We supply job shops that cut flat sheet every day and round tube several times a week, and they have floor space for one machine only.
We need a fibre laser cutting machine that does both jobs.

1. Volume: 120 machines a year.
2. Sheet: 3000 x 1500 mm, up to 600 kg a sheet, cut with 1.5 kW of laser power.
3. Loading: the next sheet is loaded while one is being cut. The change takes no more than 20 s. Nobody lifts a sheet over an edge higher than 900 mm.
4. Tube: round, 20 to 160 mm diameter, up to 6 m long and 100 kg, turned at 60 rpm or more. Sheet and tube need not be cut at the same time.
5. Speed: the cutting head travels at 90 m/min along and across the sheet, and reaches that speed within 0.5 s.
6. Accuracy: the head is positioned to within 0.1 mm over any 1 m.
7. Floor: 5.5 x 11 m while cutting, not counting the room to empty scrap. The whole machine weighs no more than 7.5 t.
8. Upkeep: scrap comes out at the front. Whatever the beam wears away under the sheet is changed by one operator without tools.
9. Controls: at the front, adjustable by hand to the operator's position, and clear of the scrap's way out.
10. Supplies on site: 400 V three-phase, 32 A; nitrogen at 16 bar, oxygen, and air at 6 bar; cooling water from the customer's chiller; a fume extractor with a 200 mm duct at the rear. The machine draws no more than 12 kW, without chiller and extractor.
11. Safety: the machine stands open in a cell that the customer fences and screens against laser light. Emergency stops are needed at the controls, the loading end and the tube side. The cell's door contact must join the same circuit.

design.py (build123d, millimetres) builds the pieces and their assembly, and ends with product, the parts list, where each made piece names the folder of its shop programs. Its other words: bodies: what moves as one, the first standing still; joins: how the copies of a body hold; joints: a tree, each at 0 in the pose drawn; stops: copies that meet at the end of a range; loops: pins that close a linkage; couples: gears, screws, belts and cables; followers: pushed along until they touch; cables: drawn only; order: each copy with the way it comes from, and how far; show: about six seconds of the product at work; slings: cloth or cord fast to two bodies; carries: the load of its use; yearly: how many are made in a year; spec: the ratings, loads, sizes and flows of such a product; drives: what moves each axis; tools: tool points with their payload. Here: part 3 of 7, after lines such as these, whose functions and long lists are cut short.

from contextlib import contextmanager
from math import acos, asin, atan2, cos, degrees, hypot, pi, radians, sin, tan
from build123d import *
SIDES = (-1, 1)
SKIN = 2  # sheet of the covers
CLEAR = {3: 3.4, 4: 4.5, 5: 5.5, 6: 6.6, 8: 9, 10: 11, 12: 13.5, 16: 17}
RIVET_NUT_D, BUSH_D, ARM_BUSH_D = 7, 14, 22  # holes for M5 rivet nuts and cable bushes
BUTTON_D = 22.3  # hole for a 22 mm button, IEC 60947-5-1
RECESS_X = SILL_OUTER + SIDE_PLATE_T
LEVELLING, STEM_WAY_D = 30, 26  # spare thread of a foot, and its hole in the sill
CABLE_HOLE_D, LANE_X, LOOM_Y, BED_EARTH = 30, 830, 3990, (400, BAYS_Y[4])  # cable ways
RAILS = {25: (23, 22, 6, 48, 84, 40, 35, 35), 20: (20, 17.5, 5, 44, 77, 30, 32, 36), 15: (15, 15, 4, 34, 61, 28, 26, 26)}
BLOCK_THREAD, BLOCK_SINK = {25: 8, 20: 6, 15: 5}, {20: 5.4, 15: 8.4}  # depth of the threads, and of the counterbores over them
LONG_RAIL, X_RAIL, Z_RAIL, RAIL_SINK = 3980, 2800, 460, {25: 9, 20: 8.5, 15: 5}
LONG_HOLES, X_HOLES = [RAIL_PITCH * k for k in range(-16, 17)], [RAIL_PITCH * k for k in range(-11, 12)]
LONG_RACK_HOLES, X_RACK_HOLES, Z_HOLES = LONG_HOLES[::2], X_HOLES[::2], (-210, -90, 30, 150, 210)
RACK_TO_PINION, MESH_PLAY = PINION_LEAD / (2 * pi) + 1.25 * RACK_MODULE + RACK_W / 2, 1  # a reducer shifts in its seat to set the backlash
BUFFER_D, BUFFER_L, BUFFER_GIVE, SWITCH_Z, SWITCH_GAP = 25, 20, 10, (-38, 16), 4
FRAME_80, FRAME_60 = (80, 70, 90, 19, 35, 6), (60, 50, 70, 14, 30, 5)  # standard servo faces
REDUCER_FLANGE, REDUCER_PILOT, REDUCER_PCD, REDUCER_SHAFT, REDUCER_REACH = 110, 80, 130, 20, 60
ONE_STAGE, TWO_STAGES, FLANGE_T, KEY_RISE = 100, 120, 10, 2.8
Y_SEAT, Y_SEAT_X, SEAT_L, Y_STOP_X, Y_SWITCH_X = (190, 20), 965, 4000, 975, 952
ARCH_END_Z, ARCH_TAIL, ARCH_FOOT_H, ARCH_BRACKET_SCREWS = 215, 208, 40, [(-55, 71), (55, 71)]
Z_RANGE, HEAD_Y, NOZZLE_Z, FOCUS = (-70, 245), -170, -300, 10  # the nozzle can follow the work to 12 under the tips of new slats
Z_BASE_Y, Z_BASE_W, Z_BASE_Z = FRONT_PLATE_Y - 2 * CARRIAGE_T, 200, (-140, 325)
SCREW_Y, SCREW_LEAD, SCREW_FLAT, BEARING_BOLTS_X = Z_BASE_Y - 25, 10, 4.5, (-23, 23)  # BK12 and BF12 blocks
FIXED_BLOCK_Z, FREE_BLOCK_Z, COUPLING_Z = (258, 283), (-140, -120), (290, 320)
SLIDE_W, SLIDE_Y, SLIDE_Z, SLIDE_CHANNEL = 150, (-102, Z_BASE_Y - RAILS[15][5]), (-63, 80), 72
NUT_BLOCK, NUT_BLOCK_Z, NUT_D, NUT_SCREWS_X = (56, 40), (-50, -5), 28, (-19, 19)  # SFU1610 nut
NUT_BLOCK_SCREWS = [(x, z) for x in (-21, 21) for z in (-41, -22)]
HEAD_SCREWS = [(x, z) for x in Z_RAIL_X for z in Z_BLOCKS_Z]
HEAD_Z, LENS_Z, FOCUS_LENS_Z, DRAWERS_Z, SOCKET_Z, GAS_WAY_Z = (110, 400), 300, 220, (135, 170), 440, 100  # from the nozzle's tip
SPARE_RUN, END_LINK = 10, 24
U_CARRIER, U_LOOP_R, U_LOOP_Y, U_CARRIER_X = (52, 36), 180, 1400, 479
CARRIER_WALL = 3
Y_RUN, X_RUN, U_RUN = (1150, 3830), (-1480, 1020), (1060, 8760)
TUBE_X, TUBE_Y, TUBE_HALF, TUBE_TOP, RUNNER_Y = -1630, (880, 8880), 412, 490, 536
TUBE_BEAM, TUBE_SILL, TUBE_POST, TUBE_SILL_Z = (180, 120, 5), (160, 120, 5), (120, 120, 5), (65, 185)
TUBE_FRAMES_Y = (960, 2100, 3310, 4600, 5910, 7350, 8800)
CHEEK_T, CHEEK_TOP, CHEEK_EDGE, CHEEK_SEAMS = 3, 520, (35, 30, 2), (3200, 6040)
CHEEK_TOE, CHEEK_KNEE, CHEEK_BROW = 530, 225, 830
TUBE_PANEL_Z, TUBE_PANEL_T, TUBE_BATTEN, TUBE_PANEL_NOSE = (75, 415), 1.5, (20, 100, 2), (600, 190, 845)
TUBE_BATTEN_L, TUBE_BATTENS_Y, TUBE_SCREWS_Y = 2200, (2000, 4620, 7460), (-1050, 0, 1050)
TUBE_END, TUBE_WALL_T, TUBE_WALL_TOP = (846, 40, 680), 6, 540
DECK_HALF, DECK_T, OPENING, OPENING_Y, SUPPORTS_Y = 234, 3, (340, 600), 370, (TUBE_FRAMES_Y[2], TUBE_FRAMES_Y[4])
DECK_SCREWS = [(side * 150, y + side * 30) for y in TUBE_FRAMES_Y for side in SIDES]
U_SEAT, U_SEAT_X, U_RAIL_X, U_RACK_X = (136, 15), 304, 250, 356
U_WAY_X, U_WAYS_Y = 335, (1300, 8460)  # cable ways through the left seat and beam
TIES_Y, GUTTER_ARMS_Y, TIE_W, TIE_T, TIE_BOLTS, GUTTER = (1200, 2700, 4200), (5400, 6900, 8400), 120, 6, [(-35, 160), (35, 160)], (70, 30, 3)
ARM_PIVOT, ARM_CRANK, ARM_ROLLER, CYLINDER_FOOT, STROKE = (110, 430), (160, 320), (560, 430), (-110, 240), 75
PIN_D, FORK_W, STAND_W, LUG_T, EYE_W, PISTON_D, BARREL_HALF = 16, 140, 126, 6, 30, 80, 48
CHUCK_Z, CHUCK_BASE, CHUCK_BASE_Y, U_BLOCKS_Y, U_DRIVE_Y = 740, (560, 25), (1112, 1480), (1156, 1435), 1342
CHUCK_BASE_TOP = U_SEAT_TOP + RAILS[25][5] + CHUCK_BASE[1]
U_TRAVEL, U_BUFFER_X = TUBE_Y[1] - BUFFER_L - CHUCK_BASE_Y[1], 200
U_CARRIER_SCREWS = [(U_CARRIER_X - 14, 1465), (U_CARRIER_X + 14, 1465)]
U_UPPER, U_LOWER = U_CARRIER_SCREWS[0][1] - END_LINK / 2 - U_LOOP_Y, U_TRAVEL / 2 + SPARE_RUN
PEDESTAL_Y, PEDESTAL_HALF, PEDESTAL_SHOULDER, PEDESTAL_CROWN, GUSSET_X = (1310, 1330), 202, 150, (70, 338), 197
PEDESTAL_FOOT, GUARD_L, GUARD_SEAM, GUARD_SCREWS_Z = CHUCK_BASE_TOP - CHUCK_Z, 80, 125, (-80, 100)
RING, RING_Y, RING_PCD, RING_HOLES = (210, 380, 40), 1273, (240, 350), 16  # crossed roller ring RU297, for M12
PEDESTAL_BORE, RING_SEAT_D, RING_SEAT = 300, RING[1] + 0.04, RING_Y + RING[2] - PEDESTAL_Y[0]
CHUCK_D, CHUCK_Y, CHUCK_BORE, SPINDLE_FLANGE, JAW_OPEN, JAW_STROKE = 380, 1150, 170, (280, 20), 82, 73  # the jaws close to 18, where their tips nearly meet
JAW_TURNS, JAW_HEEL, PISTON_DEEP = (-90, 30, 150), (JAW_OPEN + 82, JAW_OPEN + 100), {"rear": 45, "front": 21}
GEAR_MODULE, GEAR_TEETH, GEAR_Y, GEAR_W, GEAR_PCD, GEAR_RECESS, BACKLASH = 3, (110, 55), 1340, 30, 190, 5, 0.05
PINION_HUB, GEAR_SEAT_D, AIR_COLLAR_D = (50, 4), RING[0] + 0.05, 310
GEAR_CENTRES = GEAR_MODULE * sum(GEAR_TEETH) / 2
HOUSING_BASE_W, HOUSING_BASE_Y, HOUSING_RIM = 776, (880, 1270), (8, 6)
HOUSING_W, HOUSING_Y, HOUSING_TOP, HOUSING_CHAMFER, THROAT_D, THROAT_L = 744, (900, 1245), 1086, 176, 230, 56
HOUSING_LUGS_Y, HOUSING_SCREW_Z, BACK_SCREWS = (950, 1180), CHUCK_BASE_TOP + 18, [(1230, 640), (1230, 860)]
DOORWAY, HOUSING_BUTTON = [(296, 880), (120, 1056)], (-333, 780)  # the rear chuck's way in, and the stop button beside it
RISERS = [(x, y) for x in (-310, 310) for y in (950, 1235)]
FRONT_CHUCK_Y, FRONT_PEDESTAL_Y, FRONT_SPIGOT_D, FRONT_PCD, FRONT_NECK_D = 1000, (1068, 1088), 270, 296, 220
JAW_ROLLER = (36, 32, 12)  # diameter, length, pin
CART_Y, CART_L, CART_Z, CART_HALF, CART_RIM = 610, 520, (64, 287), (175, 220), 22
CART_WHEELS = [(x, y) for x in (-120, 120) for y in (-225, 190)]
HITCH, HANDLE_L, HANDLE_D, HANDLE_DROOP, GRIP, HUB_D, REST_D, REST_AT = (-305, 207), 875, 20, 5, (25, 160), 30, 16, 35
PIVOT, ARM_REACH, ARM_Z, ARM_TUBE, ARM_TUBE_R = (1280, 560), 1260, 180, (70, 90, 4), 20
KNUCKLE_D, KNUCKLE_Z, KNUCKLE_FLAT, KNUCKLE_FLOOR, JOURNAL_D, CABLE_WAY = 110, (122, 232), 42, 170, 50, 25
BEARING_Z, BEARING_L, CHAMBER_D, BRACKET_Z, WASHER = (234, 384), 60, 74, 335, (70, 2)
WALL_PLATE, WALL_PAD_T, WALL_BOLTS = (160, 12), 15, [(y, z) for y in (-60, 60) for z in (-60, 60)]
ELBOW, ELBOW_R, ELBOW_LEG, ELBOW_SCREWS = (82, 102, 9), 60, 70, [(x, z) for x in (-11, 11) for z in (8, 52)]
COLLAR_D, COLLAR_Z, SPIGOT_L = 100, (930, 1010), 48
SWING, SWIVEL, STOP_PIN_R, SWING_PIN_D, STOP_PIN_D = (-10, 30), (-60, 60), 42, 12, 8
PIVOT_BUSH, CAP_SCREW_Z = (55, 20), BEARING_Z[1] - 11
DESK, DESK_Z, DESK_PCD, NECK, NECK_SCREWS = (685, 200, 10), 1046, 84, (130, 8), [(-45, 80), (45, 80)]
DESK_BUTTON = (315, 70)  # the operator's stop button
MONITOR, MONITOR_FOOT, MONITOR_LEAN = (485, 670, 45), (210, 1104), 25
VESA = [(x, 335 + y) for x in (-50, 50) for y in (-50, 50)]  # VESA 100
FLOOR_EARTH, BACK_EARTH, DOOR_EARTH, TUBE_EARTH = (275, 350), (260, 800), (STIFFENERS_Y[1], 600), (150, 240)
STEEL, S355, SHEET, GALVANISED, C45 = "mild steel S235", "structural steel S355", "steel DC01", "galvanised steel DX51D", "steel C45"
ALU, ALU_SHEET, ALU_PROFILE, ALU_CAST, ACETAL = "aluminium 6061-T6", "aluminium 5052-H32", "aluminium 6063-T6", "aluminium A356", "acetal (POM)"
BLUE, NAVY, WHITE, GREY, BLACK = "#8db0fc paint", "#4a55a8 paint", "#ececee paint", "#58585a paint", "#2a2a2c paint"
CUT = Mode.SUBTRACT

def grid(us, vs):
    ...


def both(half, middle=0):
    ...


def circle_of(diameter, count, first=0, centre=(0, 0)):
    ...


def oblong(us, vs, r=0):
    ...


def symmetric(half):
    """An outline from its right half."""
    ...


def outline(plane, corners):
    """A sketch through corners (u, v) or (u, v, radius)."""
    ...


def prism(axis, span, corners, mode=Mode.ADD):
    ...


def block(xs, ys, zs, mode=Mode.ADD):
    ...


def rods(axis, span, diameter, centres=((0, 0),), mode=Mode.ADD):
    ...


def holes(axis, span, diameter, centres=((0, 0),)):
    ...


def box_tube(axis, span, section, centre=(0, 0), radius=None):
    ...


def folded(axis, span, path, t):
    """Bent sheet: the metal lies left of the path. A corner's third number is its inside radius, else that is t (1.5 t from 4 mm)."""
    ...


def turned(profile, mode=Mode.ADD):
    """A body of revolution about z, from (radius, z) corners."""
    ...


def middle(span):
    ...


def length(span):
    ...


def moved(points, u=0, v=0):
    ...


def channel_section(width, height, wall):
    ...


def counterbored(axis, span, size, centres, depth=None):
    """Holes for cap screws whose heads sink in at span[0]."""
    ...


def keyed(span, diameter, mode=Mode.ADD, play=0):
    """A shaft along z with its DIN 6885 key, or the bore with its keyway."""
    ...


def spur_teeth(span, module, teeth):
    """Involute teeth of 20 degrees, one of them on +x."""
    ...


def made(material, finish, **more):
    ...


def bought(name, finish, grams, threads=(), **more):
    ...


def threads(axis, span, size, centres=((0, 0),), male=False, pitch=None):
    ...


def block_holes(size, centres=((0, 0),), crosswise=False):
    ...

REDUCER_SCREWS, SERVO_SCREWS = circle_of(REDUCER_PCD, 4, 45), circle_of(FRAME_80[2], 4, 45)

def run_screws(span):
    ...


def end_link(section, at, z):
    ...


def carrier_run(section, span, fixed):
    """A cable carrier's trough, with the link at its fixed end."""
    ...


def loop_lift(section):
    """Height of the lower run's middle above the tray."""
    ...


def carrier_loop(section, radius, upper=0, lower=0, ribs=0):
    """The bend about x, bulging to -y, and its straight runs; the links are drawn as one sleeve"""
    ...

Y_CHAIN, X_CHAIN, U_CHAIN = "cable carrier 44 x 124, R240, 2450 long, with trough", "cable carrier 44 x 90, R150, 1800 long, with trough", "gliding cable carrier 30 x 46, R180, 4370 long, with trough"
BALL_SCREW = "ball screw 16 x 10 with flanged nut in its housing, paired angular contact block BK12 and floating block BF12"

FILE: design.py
@made(ALU, "aluminium")
def make_z_slide():
    with BuildPart() as part:
        prism("Y", SLIDE_Y, oblong(both(SLIDE_W / 2), SLIDE_Z, 4))
        block(both(SLIDE_CHANNEL / 2), (SCREW_Y - NUT_BLOCK[1] / 2, 0), SLIDE_Z, CUT)
        counterbored("Y", SLIDE_Y, 4, block_holes(15, HEAD_SCREWS), BLOCK_SINK[15])
        counterbored("Y", SLIDE_Y, 5, NUT_BLOCK_SCREWS)
        holes("Y", SLIDE_Y, 6, HEAD_SCREWS + ARCH_BRACKET_SCREWS)
    return part.part


@bought(BALL_SCREW, "aluminium", 180, threads("Y", (-NUT_BLOCK[1] / 2, 14 - NUT_BLOCK[1] / 2), 5, NUT_BLOCK_SCREWS), material="aluminium")
def make_nut_block():
    with BuildPart() as part:
        front = -NUT_BLOCK[1] / 2
        prism("Z", NUT_BLOCK_Z, oblong(both(NUT_BLOCK[0] / 2), both(-front), 2))
        holes("Z", NUT_BLOCK_Z, NUT_D)
        holes("Y", (front, front + 14), 5, NUT_BLOCK_SCREWS)
    return part.part


def bearing_block(span, bore):
    prism("Z", span, symmetric([(30, Z_BASE_Y - SCREW_Y), (30, -8), (17, -8), (17, -18)]))
    holes("Z", span, bore + 0.04)
    holes("Y", both(30), CLEAR[6], grid(BEARING_BOLTS_X, [middle(span)]))


@bought(BALL_SCREW, "blackened steel", 400, material="steel")
def make_fixed_bearing_block():
    with BuildPart() as part:
        bearing_block(FIXED_BLOCK_Z, 12)
    return part.part


@bought(BALL_SCREW, "blackened steel", 300, material="steel")
def make_floating_bearing_block():
    with BuildPart() as part:
        bearing_block(FREE_BLOCK_Z, 10)
    return part.part


@bought(BALL_SCREW, "steel", 650, material="steel")
def make_ball_screw():
    with BuildPart() as part:
        low, high, nut, end = FREE_BLOCK_Z[1] + 0.5, FIXED_BLOCK_Z[0] - 0.03, FIXED_BLOCK_Z[1] + 0.03, middle(COUPLING_Z) - 1
        turned([(0, low - 14), (5, low - 14), (5, low), (8, low), (8, high), (6, high), (6, nut), (10, nut), (10, nut + 6), (5, nut + 6), (5, end), (0, end)])
        block(both(5), (-5, -SCREW_FLAT), (COUPLING_Z[0] + 1, end), CUT)
    return part.part


@bought(BALL_SCREW, "steel", 220, material="steel")
def make_ball_nut():
    with BuildPart() as part:
        top = NUT_BLOCK_Z[1]
        rods("Z", (top, top + FLANGE_T), 48)
        block(both(24), both(19.5), (top, top + FLANGE_T), Mode.INTERSECT)
        rods("Z", (NUT_BLOCK_Z[0] + 2, top), NUT_D - 0.04)
        holes("Z", both(100), 16.1)
        rods("Z", (top + FLANGE_T, top + FLANGE_T + 5), 8.5, grid(NUT_SCREWS_X, [0]))
    return part.part


COUPLING_SCREWS = [(SCREW_FLAT, COUPLING_Z[0] + 6), (7, COUPLING_Z[1] - 6)]  # radius at the tip, height


@bought("disc coupling 32 x 30, bores 10 and 14", "aluminium", 60, [t for r, z in COUPLING_SCREWS for t in threads("Y", (-16, -r), 4, [(0, z)])], material="aluminium")
def make_coupling():
    with BuildPart() as part:
        low, high = COUPLING_Z
        turned([(5, low), (16, low), (16, low + 12), (13, low + 12), (13, high - 12), (16, high - 12), (16, high), (7, high), (7, middle(COUPLING_Z)), (5, middle(COUPLING_Z))])
        keyed((middle(COUPLING_Z), high), FRAME_60[3], CUT)
        holes("Y", (-16, 0), 4, [(0, z) for _, z in COUPLING_SCREWS])
    return part.part


# ---- Cutting head, drawn from the nozzle's tip

HEAD = "autofocus fibre cutting head 3 kW, 100/200 mm optics, QBH socket, 24 V focus stepper on a 2 mm lead screw"
HEAD_PORTS = {"gas": (-28, 10), "water in": (-16, -30), "water out": (16, -30), "control": (28, 10)}


@bought(HEAD, BLACK, 4200, material="aluminium")
def make_head_body():
    with BuildPart() as part:
        back, ears = SLIDE_Y[0] - HEAD_Y, moved(HEAD_SCREWS, v=-NOZZLE_Z)
        prism("Z", HEAD_Z, oblong(both(44), (-48, back - 4), 8))
        prism("Y", (back - FLANGE_T, back), oblong(both(66), (ears[0][1] - 15, ears[1][1] + 15), 8))
        turned([(0, 45), (22, 45), (35, 62), (35, HEAD_Z[0]), (0, HEAD_Z[0])])  # height sensor
        rods("Z", (HEAD_Z[1], SOCKET_Z), 38)
        rods("Z", (HEAD_Z[1], HEAD_Z[1] + 16), 14, HEAD_PORTS.values())
        holes("Y", (0, back), CLEAR[6], ears)
        holes("Z", (45, HEAD_Z[1]), 22)
        holes("Z", (GAS_WAY_Z - 2, HEAD_Z[1] + 16), 4, [HEAD_PORTS["gas"]])
        holes("X", (HEAD_PORTS["gas"][0], 0), 3.5, [(HEAD_PORTS["gas"][1], GAS_WAY_Z + 2)])
        holes("Z", both(15 + FOCUS, LENS_Z), 44)
        block((0, 34), both(6), both(15 + FOCUS, LENS_Z), CUT)
        holes("Z", both(5, FOCUS_LENS_Z), 37.1)
        holes("Z", (370, 371.5), 25)
        for z in DRAWERS_Z:
            block(both(21), (-48, 21), both(6, z), CUT)
    return part.part


@bought(HEAD, "aluminium", 90, material="aluminium")
def make_lens_carrier():
    with BuildPart() as part:
        rods("Z", both(15), 43.9)
        block((0, 33.9), both(5.95), both(15))
        holes("Z", both(15), 32)
        holes("Z", both(5), 37.1)
    return part.part


@bought(HEAD, "clear", 20, material="glass")
def make_lens_pair():
    with BuildPart() as part:
        rods("Z", both(5), 37)
    return part.part


@bought(HEAD, "aluminium", 60, material="aluminium")
def make_glass_drawer():
    with BuildPart() as part:
        block(both(20.95), (-48, 20.95), both(5.95))
        block(both(34), (-53, -48), both(11))
        rods("Y", (-62, -53), 12, grid(both(26), [0]))
        holes("Z", both(6), 24)
        holes("Z", both(2.05), 28)
    return part.part


@bought(HEAD, "clear", 6, material="glass")
def make_cover_glass():
    with BuildPart() as part:
        rods("Z", both(2.05), 27.9)
    return part.part


@bought(HEAD, "clear", 2, material="glass")
def make_upper_cover_glass():
    with BuildPart() as part:
        rods("Z", (370, 371.5), 24.9)
    return part.part


@bought(HEAD, "white plastic", 25, threads("Z", (15, 22), 11, pitch=0.75), material="ceramic")
def make_nozzle_ceramic():
    with BuildPart() as part:
        turned([(5.5, 15), (14, 15), (14, 38), (16, 38), (16, 45), (5.5, 45)])
    return part.part


@bought(HEAD, "steel", 50, material="steel")
def make_locking_ring():
    with BuildPart() as part:
        turned([(14.05, 33), (20, 33), (21, 34), (21, 45), (16.05, 45), (16.05, 38), (14.05, 38)])
    return part.part


@bought("cutting nozzle 28 x 15, M11, bore 1.5", "copper", 30, threads("Z", (15, 20), 11, male=True, pitch=0.75), material="copper")
def make_nozzle():
    with BuildPart() as part:
        turned([(0.75, 0), (2.5, 0), (14, 11), (14, 15), (5.5, 15), (5.5, 20), (4, 20), (0.75, 2)])
    return part.part


# ---- Tube bed

TUBE_BEAM_X, TUBE_SILL_X, TUBE_BEAM_Z = TUBE_HALF - TUBE_BEAM[0] / 2, TUBE_HALF - TUBE_SILL[0] / 2, TUBE_TOP - TUBE_BEAM[1] / 2
TUBE_SILL_L = (TUBE_Y[1] - RUNNER_Y) / 2
U_BUFFERS = grid(both(U_BUFFER_X), [CHUCK_BASE_TOP - CHUCK_BASE[1] / 2])

@made(STEEL, GREY)
def make_tube_bed_beam():  # two lengths a side, butt welded
    with BuildPart() as part:
        box_tube("Y", (0, SEAT_L), TUBE_BEAM)
        holes("Z", both(TUBE_BEAM[1]), CABLE_HOLE_D, [(TUBE_BEAM_X - U_WAY_X, (y - TUBE_Y[0]) % SEAT_L) for y in U_WAYS_Y])
    return part.part


@made(STEEL, GREY)
def make_tube_bed_sill():
    with BuildPart() as part:
        box_tube("Y", (0, TUBE_SILL_L), TUBE_SILL)
        holes("Z", (-TUBE_SILL[1], 0), STEM_WAY_D, [(0, (y - RUNNER_Y) % TUBE_SILL_L) for y in TUBE_FRAMES_Y[::2]])
    return part.part


@made(STEEL, GREY)
def make_tube_bed_post():
    with BuildPart() as part:
        box_tube("Z", (0, TUBE_TOP - TUBE_BEAM[1] - TUBE_SILL_Z[1]), TUBE_POST)
    return part.part


@made(STEEL, GREY)
def make_lower_rung():
    with BuildPart() as part:
        box_tube("X", both(TUBE_HALF - TUBE_SILL[0]), TUBE_POST)
    return part.part


@made(STEEL, GREY)
def make_upper_rung():
    with BuildPart() as part:
        box_tube("X", both(TUBE_HALF - TUBE_BEAM[0]), TUBE_POST)
        holes("Z", (0, TUBE_POST[1]), 5, moved(DECK_SCREWS[:2], v=-TUBE_FRAMES_Y[0]))
    return part.part


@made(STEEL, GREY)
def make_runner_cap():
    with BuildPart() as part:
        prism("Y", (-3, 0), oblong(both(TUBE_SILL[0] / 2), both(TUBE_SILL[1] / 2), 7.5))
    return part.part


@made(STEEL, GREY)
def make_tube_bed_wall():
    with BuildPart() as part:
        inner, outer = TUBE_HALF - TUBE_SILL[0] - 0.5, TUBE_HALF - CHEEK_EDGE[0]
        prism("Y", (-TUBE_WALL_T, 0), symmetric([(inner, TUBE_SILL_Z[0]), (inner, TUBE_SILL_Z[1]), (outer, TUBE_SILL_Z[1]), (outer, TUBE_WALL_TOP)]))
        holes("Y", (-TUBE_WALL_T, 0), 6, [TUBE_EARTH])
    return part.part


@made(STEEL, GREY)
def make_tube_bed_end():
    with BuildPart() as part:
        half, depth, top = TUBE_END[0] / 2, TUBE_END[1], TUBE_END[2]
        folded("Z", (TUBE_SILL_Z[0], top - 4), [(-half, depth), (-half, 0), (half, 0), (half, depth)], 4)
        holes("Y", (0, 4), 6, U_BUFFERS)
    return part.part


@made(STEEL, GREY)
def make_tube_bed_end_top():
    with BuildPart() as part:
        prism("Z", (-4, 0), symmetric([(TUBE_END[0] / 2, 0, 10), (TUBE_END[0] / 2, TUBE_END[1])]))
    return part.part


@made(STEEL, WHITE)
def make_end_cheek():
    with BuildPart() as part:
        prism("X", both(CHEEK_T / 2), oblong((0, TUBE_END[1]), (TUBE_SILL_Z[0], TUBE_END[2]), 3))
    return part.part


def u_seat():  # all four are milled and drilled in one set-up, on the welded and stress-relieved bed
    block(both(U_SEAT[0] / 2), both(LONG_RAIL / 2), (0, U_SEAT[1]))
    holes("Z", (0, U_SEAT[1]), 6, grid([U_RAIL_X - U_SEAT_X], LONG_HOLES))


@made(STEEL, GREY)
def make_u_rail_seat():
    with BuildPart() as part:
        u_seat()
        holes("Z", (0, U_SEAT[1]), CABLE_HOLE_D, grid([U_WAY_X - U_SEAT_X], both((length(U_WAYS_Y) - LONG_RAIL) / 2)))
    return part.part


@made(STEEL, GREY)
def make_u_rack_seat():
    with BuildPart() as part:
        u_seat()
        holes("Z", (0, U_SEAT[1]), 6, grid([U_RACK_X - U_SEAT_X], LONG_RACK_HOLES))
    return part.part


@made(STEEL, WHITE)
def make_front_cheek():
    with BuildPart() as part:
        prism("X", both(CHEEK_T / 2), [(CHEEK_TOE, TUBE_SILL_Z[0]), (CHEEK_SEAMS[0], TUBE_SILL_Z[0]), (CHEEK_SEAMS[0], CHEEK_TOP), (CHEEK_BROW, CHEEK_TOP, 6), (CHEEK_TOE, CHEEK_KNEE, 6)])
    return part.part


@made(STEEL, WHITE)
def make_cheek():
    with BuildPart() as part:
        block(both(CHEEK_T / 2), (1, length(CHEEK_SEAMS)), (TUBE_SILL_Z[0], CHEEK_TOP))
    return part.part


@made(STEEL, WHITE)
def make_cheek_edge():
    with BuildPart() as part:
        box_tube("Y", (0, SEAT_L), CHEEK_EDGE)
    return part.part


@made(STEEL, WHITE)
def make_cheek_nose():
    with BuildPart() as part:
        folded("X", both(CHEEK_EDGE[0] / 2), [(TUBE_Y[0], CHEEK_TOP), (CHEEK_BROW, CHEEK_TOP), (CHEEK_TOE, CHEEK_KNEE), (CHEEK_TOE, TUBE_SILL_Z[0])], CHEEK_T)
    return part.part


@made(STEEL, WHITE)
def make_inner_cheek():
    with BuildPart() as part:
        back = TUBE_Y[0] - TUBE_WALL_T
        prism("X", both(CHEEK_T / 2), [(CHEEK_TOE, TUBE_SILL_Z[1]), (back, TUBE_SILL_Z[1]), (back, CHEEK_TOP), (CHEEK_BROW, CHEEK_TOP, 6), (CHEEK_TOE, CHEEK_KNEE, 6)])
    return part.part


def tube_panel(span, batten=0):
    (low, high), out = TUBE_PANEL_Z, TUBE_BATTEN[0] + TUBE_PANEL_T
    folded("Y", (span[0] + 1, span[1] - 1), [(0, low), (out, low, 12), (out, high, 12), (0, high)], TUBE_PANEL_T)
    holes("X", (0, out), CLEAR[5], moved(grid(TUBE_SCREWS_Y, [middle(TUBE_PANEL_Z)]), batten))


@made(SHEET, BLUE)
def make_right_nose_panel():
    with BuildPart() as part:
        toe, knee, brow = TUBE_PANEL_NOSE
        tube_panel((toe - 1, CHEEK_SEAMS[0]), TUBE_BATTENS_Y[0])
        prism("X", (0, 30), [(toe, knee), (brow, TUBE_PANEL_Z[1] - 15), (brow, CHEEK_TOP), (toe, CHEEK_TOP)], CUT)
    return part.part


@made(SHEET, BLUE)
def make_left_nose_panel():
    with BuildPart() as part:
        mirror(make_right_nose_panel(), Plane.YZ)
    return part.part


@made(SHEET, BLUE)
def make_nose_panel_edge():
    with BuildPart() as part:
        toe, knee, brow = TUBE_PANEL_NOSE
        folded("X", both(TUBE_BATTEN[0] / 2), [(brow, TUBE_PANEL_Z[1] - 15), (toe, knee), (toe, TUBE_PANEL_Z[0] + 14)], TUBE_PANEL_T)
    return part.part


@made(SHEET, BLUE)
def make_tube_bed_panel():
    with BuildPart() as part:
        tube_panel(both(length(CHEEK_SEAMS) / 2))
    return part.part


@made(STEEL, WHITE)
def make_tube_bed_batten():
    with BuildPart() as part:
        box_tube("Y", both(TUBE_BATTEN_L / 2), TUBE_BATTEN)
        holes("X", (0, TUBE_BATTEN[0]), RIVET_NUT_D, grid(TUBE_SCREWS_Y, [0]))
    return part.part


def deck(span, openings=()):
    block(both(DECK_HALF), (span[0] + 0.5, span[1] - 0.5), (0, DECK_T))
    holes("Z", (0, DECK_T), CLEAR[5], [p for p in DECK_SCREWS if span[0] < p[1] < span[1]])
    for y in openings:
        prism("Z", (0, DECK_T), oblong(both(OPENING[0] / 2), both(OPENING[1] / 2, y + OPENING_Y), 5), CUT)


@made(STEEL, GREY)
def make_front_deck():
    with BuildPart() as part:
        deck((TUBE_Y[0], SUPPORTS_Y[0]))
    return part.part


@made(STEEL, GREY)
def make_middle_deck():
    with BuildPart() as part:
        deck(SUPPORTS_Y, SUPPORTS_Y[:1])
    return part.part


@made(STEEL, GREY)
def make_rear_deck():
    with BuildPart() as part:
        deck((SUPPORTS_Y[1], TUBE_Y[1]), SUPPORTS_Y[1:])
    return part.part


TIE_X = -RECESS_X - WALL_PAD_T - TUBE_X


@made(STEEL, GREY)
def make_bed_tie():
    with BuildPart() as part:
        low = TUBE_SILL_Z[0] - TIE_T
        folded("Y", both(TIE_W / 2), [(TUBE_SILL_X - 40, low), (TIE_X, low), (TIE_X, TIE_BOLTS[0][1] + 30)], TIE_T)
        holes("X", both(10, TIE_X), CLEAR[12], TIE_BOLTS)
    return part.part


@made(STEEL, GREY)
def make_gutter_arm():
    with BuildPart() as part:
        block((TUBE_SILL_X - 40, U_CARRIER_X + GUTTER[0] / 2), both(30), (-TIE_T, 0))
    return part.part


def gutter(span):
    prism("Y", span, channel_section(*GUTTER))
    holes("Z", (0, GUTTER[2]), RIVET_NUT_D, [p for p in run_screws(U_RUN) if span[0] < p[1] < span[1]])


@made(STEEL, GREY)
def make_front_gutter():
    with BuildPart() as part:
        gutter((TUBE_Y[0], middle(TUBE_Y)))
    return part.part


@made(STEEL, GREY)
def make_rear_gutter():
    with BuildPart() as part:
        gutter((middle(TUBE_Y), U_RUN[1]))
    return part.part


U_LOOP_Z = TUBE_SILL_Z[0] + GUTTER[2] + loop_lift(U_CARRIER) + U_LOOP_R
U_HANGER_TOP, U_HANGER_SCREWS = CHUCK_BASE_TOP - CHUCK_BASE[1] - U_LOOP_Z, moved(U_CARRIER_SCREWS, -U_CARRIER_X, -U_LOOP_Y)


@bought(U_CHAIN, "black plastic", 4500, material="PA6")
def make_u_carrier_run():
    with BuildPart() as part:
        carrier_run(U_CARRIER, U_RUN, U_LOOP_Y + U_LOWER)
    return part.part


@bought(U_CHAIN, "black plastic", 900, material="PA6")
def make_u_carrier_loop():
    with BuildPart() as part:
        carrier_loop(U_CARRIER, U_LOOP_R)
    return part.part


@bought(U_CHAIN, "black plastic", 100, threads("Z", (U_HANGER_TOP, U_HANGER_TOP - 12), 6, U_HANGER_SCREWS), material="PA6")
def make_u_carrier_end():
    with BuildPart() as part:
        end_link(U_CARRIER, U_UPPER, U_LOOP_R)
        block(both(U_CARRIER[0] / 2 - CARRIER_WALL), (U_UPPER, U_UPPER + END_LINK), (U_LOOP_R + U_CARRIER[1] / 2 - 2, U_HANGER_TOP))
        holes("Z", (U_HANGER_TOP - 12, U_HANGER_TOP), 6, U_HANGER_SCREWS)
    return part.part


# ---- Tube supports: a proportional valve takes each to the stroke for the tube's size, where its rod locks. The controller lowers it before the rear chuck comes.

CYLINDER = "compact air cylinder 80 x 75 with eye ends, throttles, analogue stroke sensor and spring-set 24 V rod lock, 6 bar"
CYLINDER_L = hypot(ARM_CRANK[0] - CYLINDER_FOOT[0], ARM_CRANK[1] - CYLINDER_FOOT[1])


@made(STEEL, BLACK)
def make_support_stand():
    with BuildPart() as part:
        (foot_y, foot_z), (pivot_y, pivot_z), floor = CYLINDER_FOOT, ARM_PIVOT, TUBE_SILL_Z[1]
        prism("X", both(LUG_T / 2), [(-50, floor), (50, floor), (pivot_y + 26, pivot_z - 30, 10), (pivot_y + 26, pivot_z + 26, 20), (pivot_y - 30, pivot_z + 26, 20),
                                     (pivot_y - 45, 330, 20), (foot_y - 26, foot_z + 26, 20), (foot_y - 26, foot_z - 26, 20)])
        holes("X", both(LUG_T), PIN_D, [CYLINDER_FOOT, ARM_PIVOT])
    return part.part


@made(STEEL, BLACK)
def make_support_arm():
    with BuildPart() as part:
        (pivot_y, z), (crank_y, crank_z), tip = ARM_PIVOT, ARM_CRANK, ARM_ROLLER[0] + 24
        prism("X", both(LUG_T / 2), [(pivot_y - 34, z + 26, 20), (crank_y - 26, crank_z - 26, 15), (crank_y + 22, crank_z - 26, 15), (crank_y + 110, z - 26, 40), (tip, z - 26, 20), (tip, z + 26, 20)])
        holes("X", both(LUG_T), PIN_D, [ARM_PIVOT, ARM_CRANK, ARM_ROLLER])
    return part.part


@made(STEEL, BLACK)
def make_support_brace():
    with BuildPart() as part:
        box_tube("X", both(FORK_W / 2 - LUG_T), (80, 40, 3))
    return part.part


@made(ACETAL, "black plastic")
def make_support_roller():
    with BuildPart() as part:
        half, bore = FORK_W / 2 - LUG_T - 0.5, PIN_D / 2 + 0.125
        turned([(bore, -half), (48, -half), (48, 8 - half), (22, -4), (22, 4), (48, half - 8), (48, half), (bore, half)])
    return part.part


def clevis_pin(grip):
    r, end = PIN_D / 2 - 0.04, -grip - 0.2  # groove for DIN 6799 12
    turned([(0, 4), (10.5, 4), (11, 3.5), (11, 0), (r, 0), (r, end), (6, end), (6, end - 1.35), (r, end - 1.35), (r, end - 4), (r - 1, end - 5), (0, end - 5)])


@made(C45, "blackened steel")
def make_long_pin():
    with BuildPart() as part:
        clevis_pin(FORK_W)
    return part.part


@made(C45, "blackened steel")
def make_short_pin():
    with BuildPart() as part:
        clevis_pin(STAND_W)
    return part.part


def spacer_tube(fork):
    half = (fork / 2 - LUG_T - EYE_W / 2) / 2 - 0.2
    rods("X", both(half), 22)
    holes("X", both(half), 17)


@made(STEEL, "zinc steel")
def make_pin_spacer():
    with BuildPart() as part:
        spacer_tube(STAND_W)
    return part.part


@made(STEEL, "zinc steel")
def make_crank_spacer():
    with BuildPart() as part:
        spacer_tube(FORK_W)
    return part.part


@bought(CYLINDER, "aluminium", 2600, material="aluminium")
def make_cylinder_barrel():
    with BuildPart() as part:
        prism("Y", (30, 190), oblong(both(BARREL_HALF), both(BARREL_HALF), 8))
        prism("X", both(EYE_W / 2), [(-16, -16, 15), (30, -16), (30, 16), (-16, 16, 15)])
        holes("X", both(EYE_W), PIN_D)
        holes("Y", (60, 85 + STROKE), PISTON_D)
        holes("Y", (60, 190), 20)
    return part.part


@bought(CYLINDER, "chrome", 900, material="steel")
def make_cylinder_rod():
    with BuildPart() as part:
        rods("Y", (60, 85), PISTON_D - 0.1)
        rods("Y", (85, CYLINDER_L - 10), 19.9)
        rods("X", both(EYE_W / 2), 36, [(CYLINDER_L, 0)])
        holes("X", both(EYE_W), PIN_D, [(CYLINDER_L, 0)])
    return part.part


# ---- Chucks: the rear one grips the tube's tail all through the job, and pushes it through the rollers of the front one, which turns in step.
# Round pieces are drawn about z, which points to the front when they are fitted.
U_DRIVE, U_BLOCKS = (U_RACK_X - RACK_TO_PINION, U_DRIVE_Y), grid(both(U_RAIL_X), U_BLOCKS_Y)
INNER_HOLES, OUTER_HOLES = (circle_of(pcd, RING_HOLES) for pcd in RING_PCD)
INNER_BOLTS, OUTER_BOLTS = [INNER_HOLES[k] for k in (0, 3, 5, 8, 11, 13)], [OUTER_HOLES[k] for k in (0, 2, 6, 8, 10, 14)]  # those clear of the jaws and of the base
GEAR_BOLTS, FRONT_BOLTS = circle_of(GEAR_PCD, 6), circle_of(FRONT_PCD, 6)
ROLLER_RING = "crossed roller bearing RU297, 210 x 380 x 40, sealed"
CHUCK = "pneumatic three-jaw through-hole chuck 380, self-centring, tube 20 to 160, jaw stroke 73, with three 63 air cylinders for 6 bar and a sealed rotary air ring"
FRONT_CHUCK = "pneumatic roller chuck 380, self-centring, tube 20 to 160, jaw stroke 73, three 40 air cylinders for 6 bar, in a flanged bearing case with sealed air feed, ring gear module 3 x 110"


@made(STEEL, GREY)
def make_chuck_base():
    with BuildPart() as part:
        half, (front, back), span = CHUCK_BASE[0] / 2, CHUCK_BASE_Y, (-CHUCK_BASE[1], 0)
        wing, wing_y, arm = HOUSING_W / 2, HOUSING_BASE_Y[1] + BUFFER_GIVE + 2, U_CARRIER_X + 28
        prism("Z", span, [(*p, 8) for p in ((-half, front), (half, front), (half, wing_y), (wing, wing_y), (wing, back - 34), (arm, back - 34), (arm, back), (-half, back))])
        prism("Z", span, oblong(both(105), (0, PEDESTAL_Y[0] + 4), 10), CUT)
        holes("Z", span, CLEAR[6], block_holes(25, U_BLOCKS) + U_CARRIER_SCREWS)
        holes("Z", span, REDUCER_PILOT + MESH_PLAY, [U_DRIVE])
        holes("Z", span, 8, moved(REDUCER_SCREWS, *U_DRIVE))
    return part.part


def pedestal_outline(foot):
    return symmetric([(PEDESTAL_HALF, foot), (PEDESTAL_HALF, PEDESTAL_SHOULDER, SKIN), (*PEDESTAL_CROWN, SKIN)])


@made(STEEL, GREY)
def make_pedestal():  # the welded stand is set up on this plate's face; its seats are bored, and the base is milled square to it
    with BuildPart() as part:
        span = (-length(PEDESTAL_Y), 0)
        prism("Z", span, pedestal_outline(PEDESTAL_FOOT))
        holes("Z", span, PEDESTAL_BORE)
        holes("Z", (-RING_SEAT, 0), RING_SEAT_D)
        holes("Z", span, 12, OUTER_BOLTS)
        holes("Z", span, REDUCER_PILOT, [(0, GEAR_CENTRES)])
        holes("Z", span, 8, moved(REDUCER_SCREWS, v=GEAR_CENTRES))
        for side in SIDES:
            holes("X", (side * PEDESTAL_HALF, side * (PEDESTAL_HALF - 13)), 5, grid(GUARD_SCREWS_Z, [middle(span)]))
    return part.part


@made(STEEL, GREY)
def make_pedestal_gusset():
    with BuildPart() as part:
        prism("X", both(5), [(0, 0), (0, 260), (-15, 260), (-130, 15), (-130, 0)])
    return part.part


@made(SHEET, GREY)
def make_gear_guard():
    with BuildPart() as part:
        folded("Z", (-GUARD_L, 0), pedestal_outline(GUARD_SEAM)[::-1], SKIN)
    return part.part


@made(SHEET, GREY)
def make_guard_side():
    with BuildPart() as part:
        block(both(SKIN / 2), (PEDESTAL_FOOT + 0.5, GUARD_SEAM), (-GUARD_L, 0))
        holes("X", both(SKIN), CLEAR[5], grid(GUARD_SCREWS_Z, [-length(PEDESTAL_Y) / 2]))
    return part.part


@made(SHEET, GREY)
def make_guard_back():
    with BuildPart() as part:
        prism("Z", (0, SKIN), pedestal_outline(PEDESTAL_FOOT + 0.5))
        holes("Z", (0, SKIN), THROAT_D)
    return part.part


@made(STEEL, BLUE)
def make_housing_base():
    with BuildPart() as part:
        span, bay = (-CHUCK_BASE[1], 0), CHUCK_BASE_Y[0] - BUFFER_L
        prism("Z", span, oblong(both(HOUSING_BASE_W / 2), HOUSING_BASE_Y, 8))
        prism("Z", span, oblong(both(CHUCK_BASE[0] / 2 + 6), (bay, CHUCK_BASE_Y[1]), 10), CUT)
        prism("Z", span, oblong(both(105), (FRONT_CHUCK_Y - 80, FRONT_CHUCK_Y + 32), 10), CUT)
        holes("Z", span, CLEAR[10], RISERS)
        holes("Y", (bay - 16, bay), 6, moved(U_BUFFERS, v=-CHUCK_BASE_TOP))
    return part.part


@made(STEEL, GREY)
def make_base_riser():
    with BuildPart() as part:
        block(both(20), both(30), (0, RAILS[25][5]))
        holes("Z", (RAILS[25][5] - 30, RAILS[25][5]), 10)
    return part.part


@made(STEEL, GREY)
def make_front_pedestal():
    with BuildPart() as part:
        span, left, r = (-length(FRONT_PEDESTAL_Y), 0), -GEAR_CENTRES - 65, CHUCK_D / 2
        prism("Z", span, [(left, PEDESTAL_FOOT), (r, PEDESTAL_FOOT), (r, 100, 20), (100, r - 5, 20), (-130, r - 5, 20), (left, 70, 20)])
        holes("Z", span, FRONT_SPIGOT_D)
        holes("Z", span, CLEAR[8], FRONT_BOLTS)
        holes("Z", span, REDUCER_PILOT, [(-GEAR_CENTRES, 0)])
        holes("Z", span, 8, moved(REDUCER_SCREWS, -GEAR_CENTRES))
    return part.part


@made(STEEL, BLUE)
def make_housing_lug():
    with BuildPart() as part:
        block((-10, 0), both(20), (0, 30))
        holes("X", (-10, 0), 5, [(0, HOUSING_SCREW_Z - CHUCK_BASE_TOP)])
    return part.part


@bought(ROLLER_RING, "steel", 12000, material="steel")
def make_outer_ring():
    with BuildPart() as part:
        turned([(149, 0), (RING[1] / 2, 0), (RING[1] / 2, -RING[2]), (149, -RING[2]), (149, -28), (157, -20), (149, -12)])
        holes("Z", (-RING[2], 0), 14, OUTER_HOLES)
    return part.part


@bought(ROLLER_RING, "steel", 9300, threads("Z", (0, -RING[2]), 12, INNER_HOLES), material="steel")
def make_inner_ring():
    with BuildPart() as part:
        turned([(148.9, 0), (RING[0] / 2, 0), (RING[0] / 2, -RING[2]), (148.9, -RING[2]), (148.9, -28), (156.9, -20), (148.9, -12)])
        holes("Z", (-RING[2], 0), 12, INNER_HOLES)
    return part.part


@made(C45, "blackened steel")
def make_chuck_spindle():
    with BuildPart() as part:
        bore, seat, (flange, t), end = CHUCK_BORE / 2, RING[0] / 2 - 0.02, (SPINDLE_FLANGE[0] / 2 - 0.02, SPINDLE_FLANGE[1]), RING_Y - GEAR_Y - GEAR_RECESS
        turned([(bore, end), (seat - 1, end), (seat, end + 1), (seat, 0), (flange, 0), (flange, t - 1), (flange - 1, t), (bore, t)])
        holes("Z", (0, t), CLEAR[12], INNER_BOLTS)
        holes("Z", (end, end + 24), 8, GEAR_BOLTS)
    return part.part


@made(C45, "blackened steel")
def make_chuck_gear():
    with BuildPart() as part:
        spur_teeth((-GEAR_W, 0), GEAR_MODULE, GEAR_TEETH[0])
        holes("Z", (-GEAR_W, 0), CHUCK_BORE)
        holes("Z", (-GEAR_RECESS, 0), GEAR_SEAT_D)
        holes("Z", (-GEAR_W, 0), CLEAR[8], GEAR_BOLTS)
    return part.part


@made(C45, "blackened steel")
def make_chuck_pinion():
    with BuildPart() as part:
        spur_teeth((-GEAR_W, 0), GEAR_MODULE, GEAR_TEETH[1])
        rods("Z", (0, PINION_HUB[1]), PINION_HUB[0])
        keyed((-GEAR_W, PINION_HUB[1]), REDUCER_SHAFT, CUT)
    return part.part


@made(STEEL, "zinc steel")
def make_shaft_end_washer():
    with BuildPart() as part:
        rods("Z", (0, 4), 36)
        holes("Z", (0, 4), CLEAR[8])
    return part.part


def jaw_piston(span, deep, play=0):
    """The T-shaped piston of a jaw, or its room in the chuck."""
    prism("X", span, symmetric([(12 + play, 1), (12 + play, play - deep / 3), (22 + play, play - deep / 3), (22 + play, -deep - play)]))


def jaw_rooms(deep, first):
    with BuildPart(mode=Mode.PRIVATE) as room:
        jaw_piston((JAW_HEEL[0] - JAW_STROKE, JAW_HEEL[1]), deep, 0.05)
    with PolarLocations(0, len(JAW_TURNS), first):
        add(room.part, mode=CUT)


@bought(CHUCK, "steel", 48000, material="steel")
def make_chuck_body():  # cylinders and air ways are left out
    with BuildPart() as part:
        depth, flange, collar = RING_Y - SPINDLE_FLANGE[1] - CHUCK_Y, SPINDLE_FLANGE[0] / 2, AIR_COLLAR_D / 2
        turned([(CHUCK_BORE / 2, 0), (CHUCK_D / 2, 0, 3), (CHUCK_D / 2, -depth - 4), (collar, -depth - 4), (collar, -depth - 19), (flange, -depth - 19), (flange, -depth), (CHUCK_BORE / 2, -depth)])
        counterbored("Z", (0, -depth), 12, INNER_BOLTS)
        jaw_rooms(PISTON_DEEP["rear"], JAW_TURNS[0])
    return part.part


@bought(CHUCK, "blackened steel", 1500, material="steel")
def make_chuck_jaw():
    with BuildPart() as part:
        prism("Z", (0.05, 36), [(JAW_OPEN + u, v) for v, u in symmetric([(15, 0), (32, 12), (32, 100)])])
        jaw_piston(JAW_HEEL, PISTON_DEEP["rear"])
    return part.part


@bought(CHUCK, "aluminium", 2000, material="aluminium")
def make_rotary_air_ring():  # runs on the chuck's collar; its seals are left out
    with BuildPart() as part:
        rods("Z", (0, 15), RING[1])
        holes("Z", (0, 15), AIR_COLLAR_D + 0.1)
        holes("Z", (0, 15), CLEAR[12], OUTER_BOLTS)
        holes("Z", (3, 15), 20, OUTER_BOLTS)
    return part.part


FRONT_GEAR_Y, FRONT_SEAT = FRONT_PEDESTAL_Y[1] - REDUCER_REACH, FRONT_CHUCK_Y - FRONT_PEDESTAL_Y[0]
FRONT_END = FRONT_SEAT - length(FRONT_PEDESTAL_Y) - 12


def front_race(top, play=0):
    r, z = FRONT_NECK_D / 2 + play, middle((FRONT_SEAT, FRONT_END))
    return [(r, top), (r, z + 8), (r + 8, z), (r, z - 8), (r, FRONT_END)]


@bought(FRONT_CHUCK, "steel", 7500, threads("Z", (FRONT_SEAT, FRONT_SEAT + 9), 8, FRONT_BOLTS), material="steel")
def make_front_chuck_case():
    with BuildPart() as part:
        spigot, flange, top = FRONT_SPIGOT_D / 2 - 0.08, FRONT_PCD / 2 + 12, FRONT_SEAT + 9
        turned([*front_race(top, 0.1), (spigot - 1, FRONT_END), (spigot, FRONT_END + 1), (spigot, FRONT_SEAT), (flange, FRONT_SEAT), (flange, top)])
        holes("Z", (FRONT_SEAT, top), 8, FRONT_BOLTS)
    return part.part


@bought(FRONT_CHUCK, "steel", 34000, material="steel")
def make_front_chuck_rotor():  # cylinders and air ways are left out
    with BuildPart() as part:
        face = FRONT_CHUCK_Y - FRONT_GEAR_Y
        turned([(0, 0), (CHUCK_D / 2, 0, 3), (CHUCK_D / 2, face + 2), *front_race(face + 2), (0, FRONT_END)])
        spur_teeth((face - GEAR_W, face), GEAR_MODULE, GEAR_TEETH[0])
        holes("Z", (FRONT_END, 0), CHUCK_BORE)
        jaw_rooms(PISTON_DEEP["front"], 0)
    return part.part


@bought(FRONT_CHUCK, "blackened steel", 1100, material="steel")
def make_roller_jaw():
    with BuildPart() as part:
        d, long, pin = JAW_ROLLER
        block((JAW_OPEN + 6, JAW_HEEL[1]), both(long / 2 + 8), (0.05, d + 4))
        block((JAW_OPEN, JAW_OPEN + d + 2), both(long / 2 + 0.1), (0, d + 4), CUT)
        rods("Y", both(long / 2 + 1), pin, [(JAW_OPEN + d / 2, d / 2 + 2)])
        jaw_piston(JAW_HEEL, PISTON_DEEP["front"])
    return part.part


@bought(FRONT_CHUCK, "blackened steel", 220, material="hardened steel")
def make_jaw_roller():  # its needle bearing is left out
    with BuildPart() as part:
        d, long, pin = JAW_ROLLER
        turned([(pin / 2 + 0.03, -long / 2), (d / 2, -long / 2, 2), (d / 2, long / 2, 2), (pin / 2 + 0.03, long / 2)])
    return part.part


def housing_outline(inset):
    x, top = HOUSING_W / 2 - inset, HOUSING_TOP - inset
    return symmetric([(x, CHUCK_BASE_TOP), (x, top - HOUSING_CHAMFER), (x - HOUSING_CHAMFER, top)])


@made(SHEET, BLUE)
def make_chuck_housing():
    with BuildPart() as part:
        folded("Y", (HOUSING_Y[0] + SKIN, HOUSING_Y[1]), housing_outline(0), SKIN)
        holes("X", both(HOUSING_W), CLEAR[5], grid(HOUSING_LUGS_Y, [HOUSING_SCREW_Z]) + BACK_SCREWS)
    return part.part


@made(SHEET, BLUE)
def make_housing_front():
    with BuildPart() as part:
        prism("Y", (0, SKIN), housing_outline(0))
        holes("Y", (0, SKIN), THROAT_D, [(0, CHUCK_Z)])
    return part.part


@made(STEEL, BLUE)
def make_housing_rim():
    with BuildPart() as part:
        x, (front, back), (wide, t) = HOUSING_W / 2, HOUSING_Y, HOUSING_RIM
        prism("Z", (0, t), symmetric([(x + wide, front - wide, wide), (x + wide, back)]))
        block(both(x), HOUSING_Y, (0, t), CUT)
    return part.part


@made(STEEL, BLUE)
def make_housing_throat():
    with BuildPart() as part:
        rods("Y", (0, THROAT_L), THROAT_D + 6)
        holes("Y", (0, THROAT_L), THROAT_D)
    return part.part


@made(STEEL, GREY)
def make_rear_throat():  # keeps fingers from the gears
    with BuildPart() as part:
        span = (GEAR_Y + GEAR_W + 4, PEDESTAL_Y[0] + GUARD_L - SKIN)
        rods("Y", span, THROAT_D + 6)
        holes("Y", span, THROAT_D)
    return part.part


@made(SHEET, BLUE)
def make_housing_back():
    with BuildPart() as part:
        x, back, shoulder = HOUSING_W / 2 - SKIN, HOUSING_Y[1], HOUSING_TOP - HOUSING_CHAMFER - 4
        folded("Z", (CHUCK_BASE_TOP, shoulder), [(x, back - 28), (x, back), (-x, back), (-x, back - 28)], SKIN)
        prism("Y", (back - SKIN, back), symmetric([(x - 6, shoulder), (x - 6, shoulder + 6), (x - HOUSING_CHAMFER, HOUSING_TOP - 4)]))
        holes("X", both(HOUSING_W), RIVET_NUT_D, BACK_SCREWS)
        prism("Y", both(5, back), symmetric([(DOORWAY[0][0], 0), *[(*p, 10) for p in DOORWAY]]), CUT)
        holes("Y", both(5, back), BUTTON_D, [HOUSING_BUTTON])
    return part.part


# ---- Offcut cart


@made(SHEET, BLACK)
def make_cart_bin():
    with BuildPart() as part:
        side = [(CART_HALF[0], CART_Z[0]), (CART_HALF[1], CART_Z[1] - SKIN), (CART_HALF[1] + CART_RIM, CART_Z[1] - SKIN)]
        folded("Y", both(CART_L / 2 - 3), symmetric(side)[3:] + side, SKIN)
        holes("Z", both(5, CART_Z[0]), CLEAR[8], CART_WHEELS)
    return part.part


@made(STEEL, BLACK)
def make_cart_end():
    with BuildPart() as part:
        prism("Y", both(1.5), symmetric([(CART_HALF[0], CART_Z[0], 4), (CART_HALF[1], CART_Z[1] - 10), (CART_HALF[1] + CART_RIM, CART_Z[1] - 10, 2), (CART_HALF[1] + CART_RIM, CART_Z[1], 2)]))
    return part.part


@made(STEEL, BLACK)
def make_hitch_plate():
    with BuildPart() as part:
        prism("Y", (-4, 0), oblong(both(85), (-75, 45), 8))
    return part.part


@made(STEEL, BLACK)
def make_hitch_lug():
    with BuildPart() as part:
        back = -HITCH[0] - CART_L / 2 - 4
        prism("X", both(LUG_T / 2), [(back, -42), (back, 42), (-45, 42, 40), (-45, -42, 30)])
        holes("X", both(LUG_T), PIN_D + 0.3)
    return part.part


@made(STEEL, BLACK)
def make_handle_rest():
    with BuildPart() as part:
        rods("X", both(FORK_W / 2 - LUG_T), REST_D)
    return part.part


@made(STEEL, BLACK)
def make_handle_hub():
    with BuildPart() as part:
        rods("X", both(FORK_W / 2 - LUG_T - 0.5), HUB_D)
        holes("X", both(FORK_W), PIN_D + 0.25)
    return part.part


@made(STEEL, GREY)
def make_handle_rod():
    with BuildPart() as part:
        rods("Y", (GRIP[0] / 2 - HANDLE_L, -HUB_D / 2), HANDLE_D)
    return part.part


@made(STEEL, GREY)
def make_handle_grip():
    with BuildPart() as part:
        rods("X", both(GRIP[1] / 2), GRIP[0])
        holes("X", both(GRIP[1] / 2), GRIP[0] - 4)
    return part.part


@bought("ribbed end plug for 25 x 2 tube", "black plastic", 3, material="PP")
def make_grip_plug():  # its ribs are left out
    with BuildPart() as part:
        r = GRIP[0] / 2
        turned([(0, -12), (r - 2, -12), (r - 2, 0), (r, 0), (r, 3, 2), (0, 3)])
    return part.part


def caster_fork(height, wheel, stem):
    """Its top lies on z = 0."""
    axle = wheel / 2 - height
    prism("X", both(18), [(-24, 0), (24, 0), (10, axle - 9, 6), (-10, axle - 9, 6)])
    block(both(13), both(40), (-height, -6), CUT)
    rods("Z", (-5, 0), 56)
    rods("Z", (0, 18), stem)
    rods("X", both(18), 8, [(0, axle)])


def caster_wheel(wheel):
    turned([(4.05, -12.8), (wheel / 2, -12.8, 5), (wheel / 2, 12.8, 5), (4.05, 12.8)])


CART_CASTER, CABINET_CASTER = "caster 50 with M8 stem", "swivel caster 75 with M12 stem and brake"


@bought(CART_CASTER, "zinc steel", 120, threads("Z", (0, 18), 8, male=True), material="steel")
def make_cart_caster_fork():
    with BuildPart() as part:
        caster_fork(CART_Z[0], 50, 8)
    return part.part


@bought(CART_CASTER, "black plastic", 50, material="PA6")
def make_cart_caster_wheel():
    with BuildPart() as part:
        caster_wheel(50)
    return part.part

# ---- Console

ARM_START, ARM_END = KNUCKLE_FLAT, ARM_REACH - ELBOW_R - ELBOW_LEG
JOURNAL_TOP, RETAINER_SCREWS = BEARING_Z[0] + BEARING_L + WASHER[1], circle_of(37, 3, 90)


@made(ALU, WHITE)
def make_wall_plate():
    with BuildPart() as part:
        prism("X", (0, WALL_PLATE[1]), oblong(both(WALL_PLATE[0] / 2), both(WALL_PLATE[0] / 2), 10))
        holes("X", (0, WALL_PLATE[1]), CLEAR[10], WALL_BOLTS)
    return part.part


@made(ALU_PROFILE, WHITE)
def make_pivot_bracket():
    with BuildPart() as part:
        box_tube("X", (RECESS_X + WALL_PAD_T + WALL_PLATE[1] - PIVOT[0], -KNUCKLE_FLAT), ARM_TUBE, radius=ARM_TUBE_R)
        holes("Y", (0, ARM_TUBE[0]), ARM_BUSH_D, [(-150, 0)])
    return part.part


def stop_slot(span, sweep, about, pin):
    """The arc in which a stop pin runs."""
    with BuildSketch(Plane.XY.offset(span[0])) as slot:
        SlotArc(Edge.make_circle(STOP_PIN_R, start_angle=about + sweep[0], end_angle=about + sweep[1]), pin + 0.4)
    extrude(slot.sketch, length(span), mode=CUT)


@made(ALU, WHITE)
def make_pivot_housing():
    with BuildPart() as part:
        (low, high), r, bore = BEARING_Z, KNUCKLE_D / 2, PIVOT_BUSH[0] / 2
        turned([(bore + 1, low), (r, low), (r, high), (CHAMBER_D / 2, high), (CHAMBER_D / 2, low + BEARING_L), (bore, low + BEARING_L), (bore, low + 1)])
        block((-r, -KNUCKLE_FLAT), both(r), BEARING_Z, CUT)
        holes("X", (-r, 0), CABLE_WAY, [(0, BRACKET_Z + 10)])
        holes("Y", (0, r), 8, [(0, CAP_SCREW_Z)])
        stop_slot((low, low + 7), SWING, 90, SWING_PIN_D)
    return part.part


@made(ACETAL, "white plastic")
def make_pivot_cap():
    with BuildPart() as part:
        plug = CHAMBER_D / 2 - 0.1
        turned([(0, -20), (plug - 1, -20), (plug, -19), (plug, 0), (KNUCKLE_D / 2, 0), (KNUCKLE_D / 2, 32, 26), (0, 32)])
    return part.part


@made(ALU, WHITE)
def make_arm_knuckle():
    with BuildPart() as part:
        (low, high), r, journal, top = KNUCKLE_Z, KNUCKLE_D / 2, JOURNAL_D / 2 - 0.04, JOURNAL_TOP - 0.2
        turned([(0, low), (r - 2, low), (r, low + 2), (r, high), (journal, high), (journal, top - 1), (journal - 1, top), (CABLE_WAY / 2, top), (CABLE_WAY / 2, KNUCKLE_FLOOR), (0, KNUCKLE_FLOOR)])
        block(both(r), (-r, -KNUCKLE_FLAT), KNUCKLE_Z, CUT)
        holes("Y", (-r, 0), CABLE_WAY - 3, [(0, ARM_Z + 5)])
        holes("Z", (top - 17, top), 5, RETAINER_SCREWS)
        holes("Z", (high - 24, high), SWING_PIN_D, [(0, STOP_PIN_R)])
    return part.part


@bought("PTFE-lined wrapped steel bush 50 x 55 x 20", "steel", 60, material="steel")
def make_pivot_bush():  # drawn at its fitted size
    with BuildPart() as part:
        turned(oblong((JOURNAL_D / 2, PIVOT_BUSH[0] / 2), (0, PIVOT_BUSH[1])))
    return part.part


@made(ACETAL, "white plastic")
def make_friction_washer():
    with BuildPart() as part:
        rods("Z", (0, WASHER[1]), WASHER[0])
        holes("Z", (0, WASHER[1]), JOURNAL_D + 0.3)
    return part.part


@made(STEEL, "zinc steel")
def make_pivot_retainer():
    with BuildPart() as part:
        rods("Z", (0, 5), WASHER[0])
        holes("Z", (0, 5), ARM_BUSH_D)
        holes("Z", (0, 5), CLEAR[5], RETAINER_SCREWS)
    return part.part


@made(ALU_PROFILE, WHITE)
def make_swing_arm():
    with BuildPart() as part:
        box_tube("Y", (-ARM_END, -ARM_START), ARM_TUBE, radius=ARM_TUBE_R)
    return part.part


@made(ALU_PROFILE, WHITE)
def make_console_post():
    with BuildPart() as part:
        box_tube("Z", (ARM_Z + ELBOW_R + ELBOW_LEG, COLLAR_Z[0]), ARM_TUBE, radius=ARM_TUBE_R)
    return part.part


def elbow_body(inset, leg):
    """The elbow about x, parted in the plane x = 0, with 1.5 degrees of draft."""
    half, depth, corner = ELBOW[0] / 2 - inset, ELBOW[1] / 2 - inset, ARM_TUBE_R + (ELBOW[0] - ARM_TUBE[0]) / 2 - inset
    crown = half * tan(radians(1.5))
    section = [(0, -depth - crown), (half, -depth, corner), (half, depth, corner), (0, depth + crown), (-half, depth, corner), (-half, -depth, corner)]
    with BuildPart(mode=Mode.PRIVATE) as bend:
        prism("Y", (0, leg), moved(section, v=-ELBOW_R))
        revolve(outline(Plane.XY, moved(section, v=-ELBOW_R)), Axis.X, 90)
        prism("Z", (0, leg), moved(section, v=-ELBOW_R))
    return bend.part


@made(ALU_CAST, WHITE)
def make_arm_elbow():
    with BuildPart() as part:
        add(elbow_body(0, ELBOW_LEG))
        add(elbow_body(ELBOW[2], ELBOW_LEG), mode=CUT)
        holes("Y", (-ELBOW_R - ELBOW[1], -ELBOW_R), 6, ELBOW_SCREWS)
    return part.part


SET_SCREW_Z = COLLAR_Z[1] - 30


@made(ALU, WHITE)
def make_swivel_collar():
    with BuildPart() as part:
        (low, high), r, bore = COLLAR_Z, COLLAR_D / 2, PIVOT_BUSH[0] / 2
        turned([(bore, low), (r, low), (r, high - 2), (r - 2, high), (bore + 1, high), (bore, high - 1)])
        holes("X", (0, r), 8, [(0, SET_SCREW_Z)])
        stop_slot((high - 7, high), SWIVEL, 180, STOP_PIN_D)
    return part.part


@made(ALU, WHITE)
def make_swivel_spigot():
    with BuildPart() as part:
        face, r, journal, way = COLLAR_Z[1] + WASHER[1], KNUCKLE_D / 2, JOURNAL_D / 2 - 0.04, CABLE_WAY / 2
        groove = [(journal, SET_SCREW_Z - 4.2), (journal - 3, SET_SCREW_Z - 4.2), (journal - 3, SET_SCREW_Z + 4.2), (journal, SET_SCREW_Z + 4.2)]
        turned([(way, face - SPIGOT_L), (journal - 1, face - SPIGOT_L), (journal, face - SPIGOT_L + 1), *groove, (journal, face), (r, face), (r, DESK_Z), (way, DESK_Z)])
        holes("Y", (0, r), 20, [(0, middle((face, DESK_Z)))])
        holes("Z", (DESK_Z - 16, DESK_Z), 6, circle_of(DESK_PCD, 4, 45))
        holes("Z", (face, face + 12), STOP_PIN_D, [(-STOP_PIN_R, 0)])
    return part.part


DESK_SCREWS = circle_of(DESK_PCD, 4, 45)


@made(ALU, WHITE)
def make_keyboard_shelf():
    with BuildPart() as part:
        prism("Z", (0, DESK[2]), oblong(both(DESK[0] / 2), both(DESK[1] / 2, 8), 6))
        holes("Z", (0, DESK[2]), BUTTON_D, [DESK_BUTTON])
        with Locations(*[(x, y, DESK[2]) for x, y in DESK_SCREWS + NECK_SCREWS]):
            CounterSinkHole(CLEAR[6] / 2, 6.72, DESK[2], 90)
    return part.part


SCREEN = Pos(0, *MONITOR_FOOT) * Rot(90 - MONITOR_LEAN, 0, 0)  # y runs up the screen, z toward the operator


@made(STEEL, WHITE)
def make_monitor_neck():
    with BuildPart() as part:
        top = (SCREEN * Pos(0, VESA[1][1] + 25, -MONITOR[2] - NECK[1])).position
        low = DESK_Z - NECK[1]
        folded("X", both(NECK[0] / 2), [(62, low), (top.Y - (top.Z - low) * tan(radians(MONITOR_LEAN)), low), (top.Y, top.Z)], NECK[1])
        holes("Z", (low, DESK_Z), 6, NECK_SCREWS)
        with Locations(*[SCREEN * Pos(x, y, -MONITOR[2]) for x, y in VESA]):
            Hole(CLEAR[4] / 2, 2 * NECK[1])
    return part.part


DISPLAY = "industrial touch monitor 27 inch, portrait, 24 V 40 W, VESA 100"


def screen_glass(room, mode, top=0):
    prism("Z", (-2, top), oblong(both(MONITOR[0] / 2 - 36 + room), (85 - room, MONITOR[1] - 40 + room), 2 + room), mode)
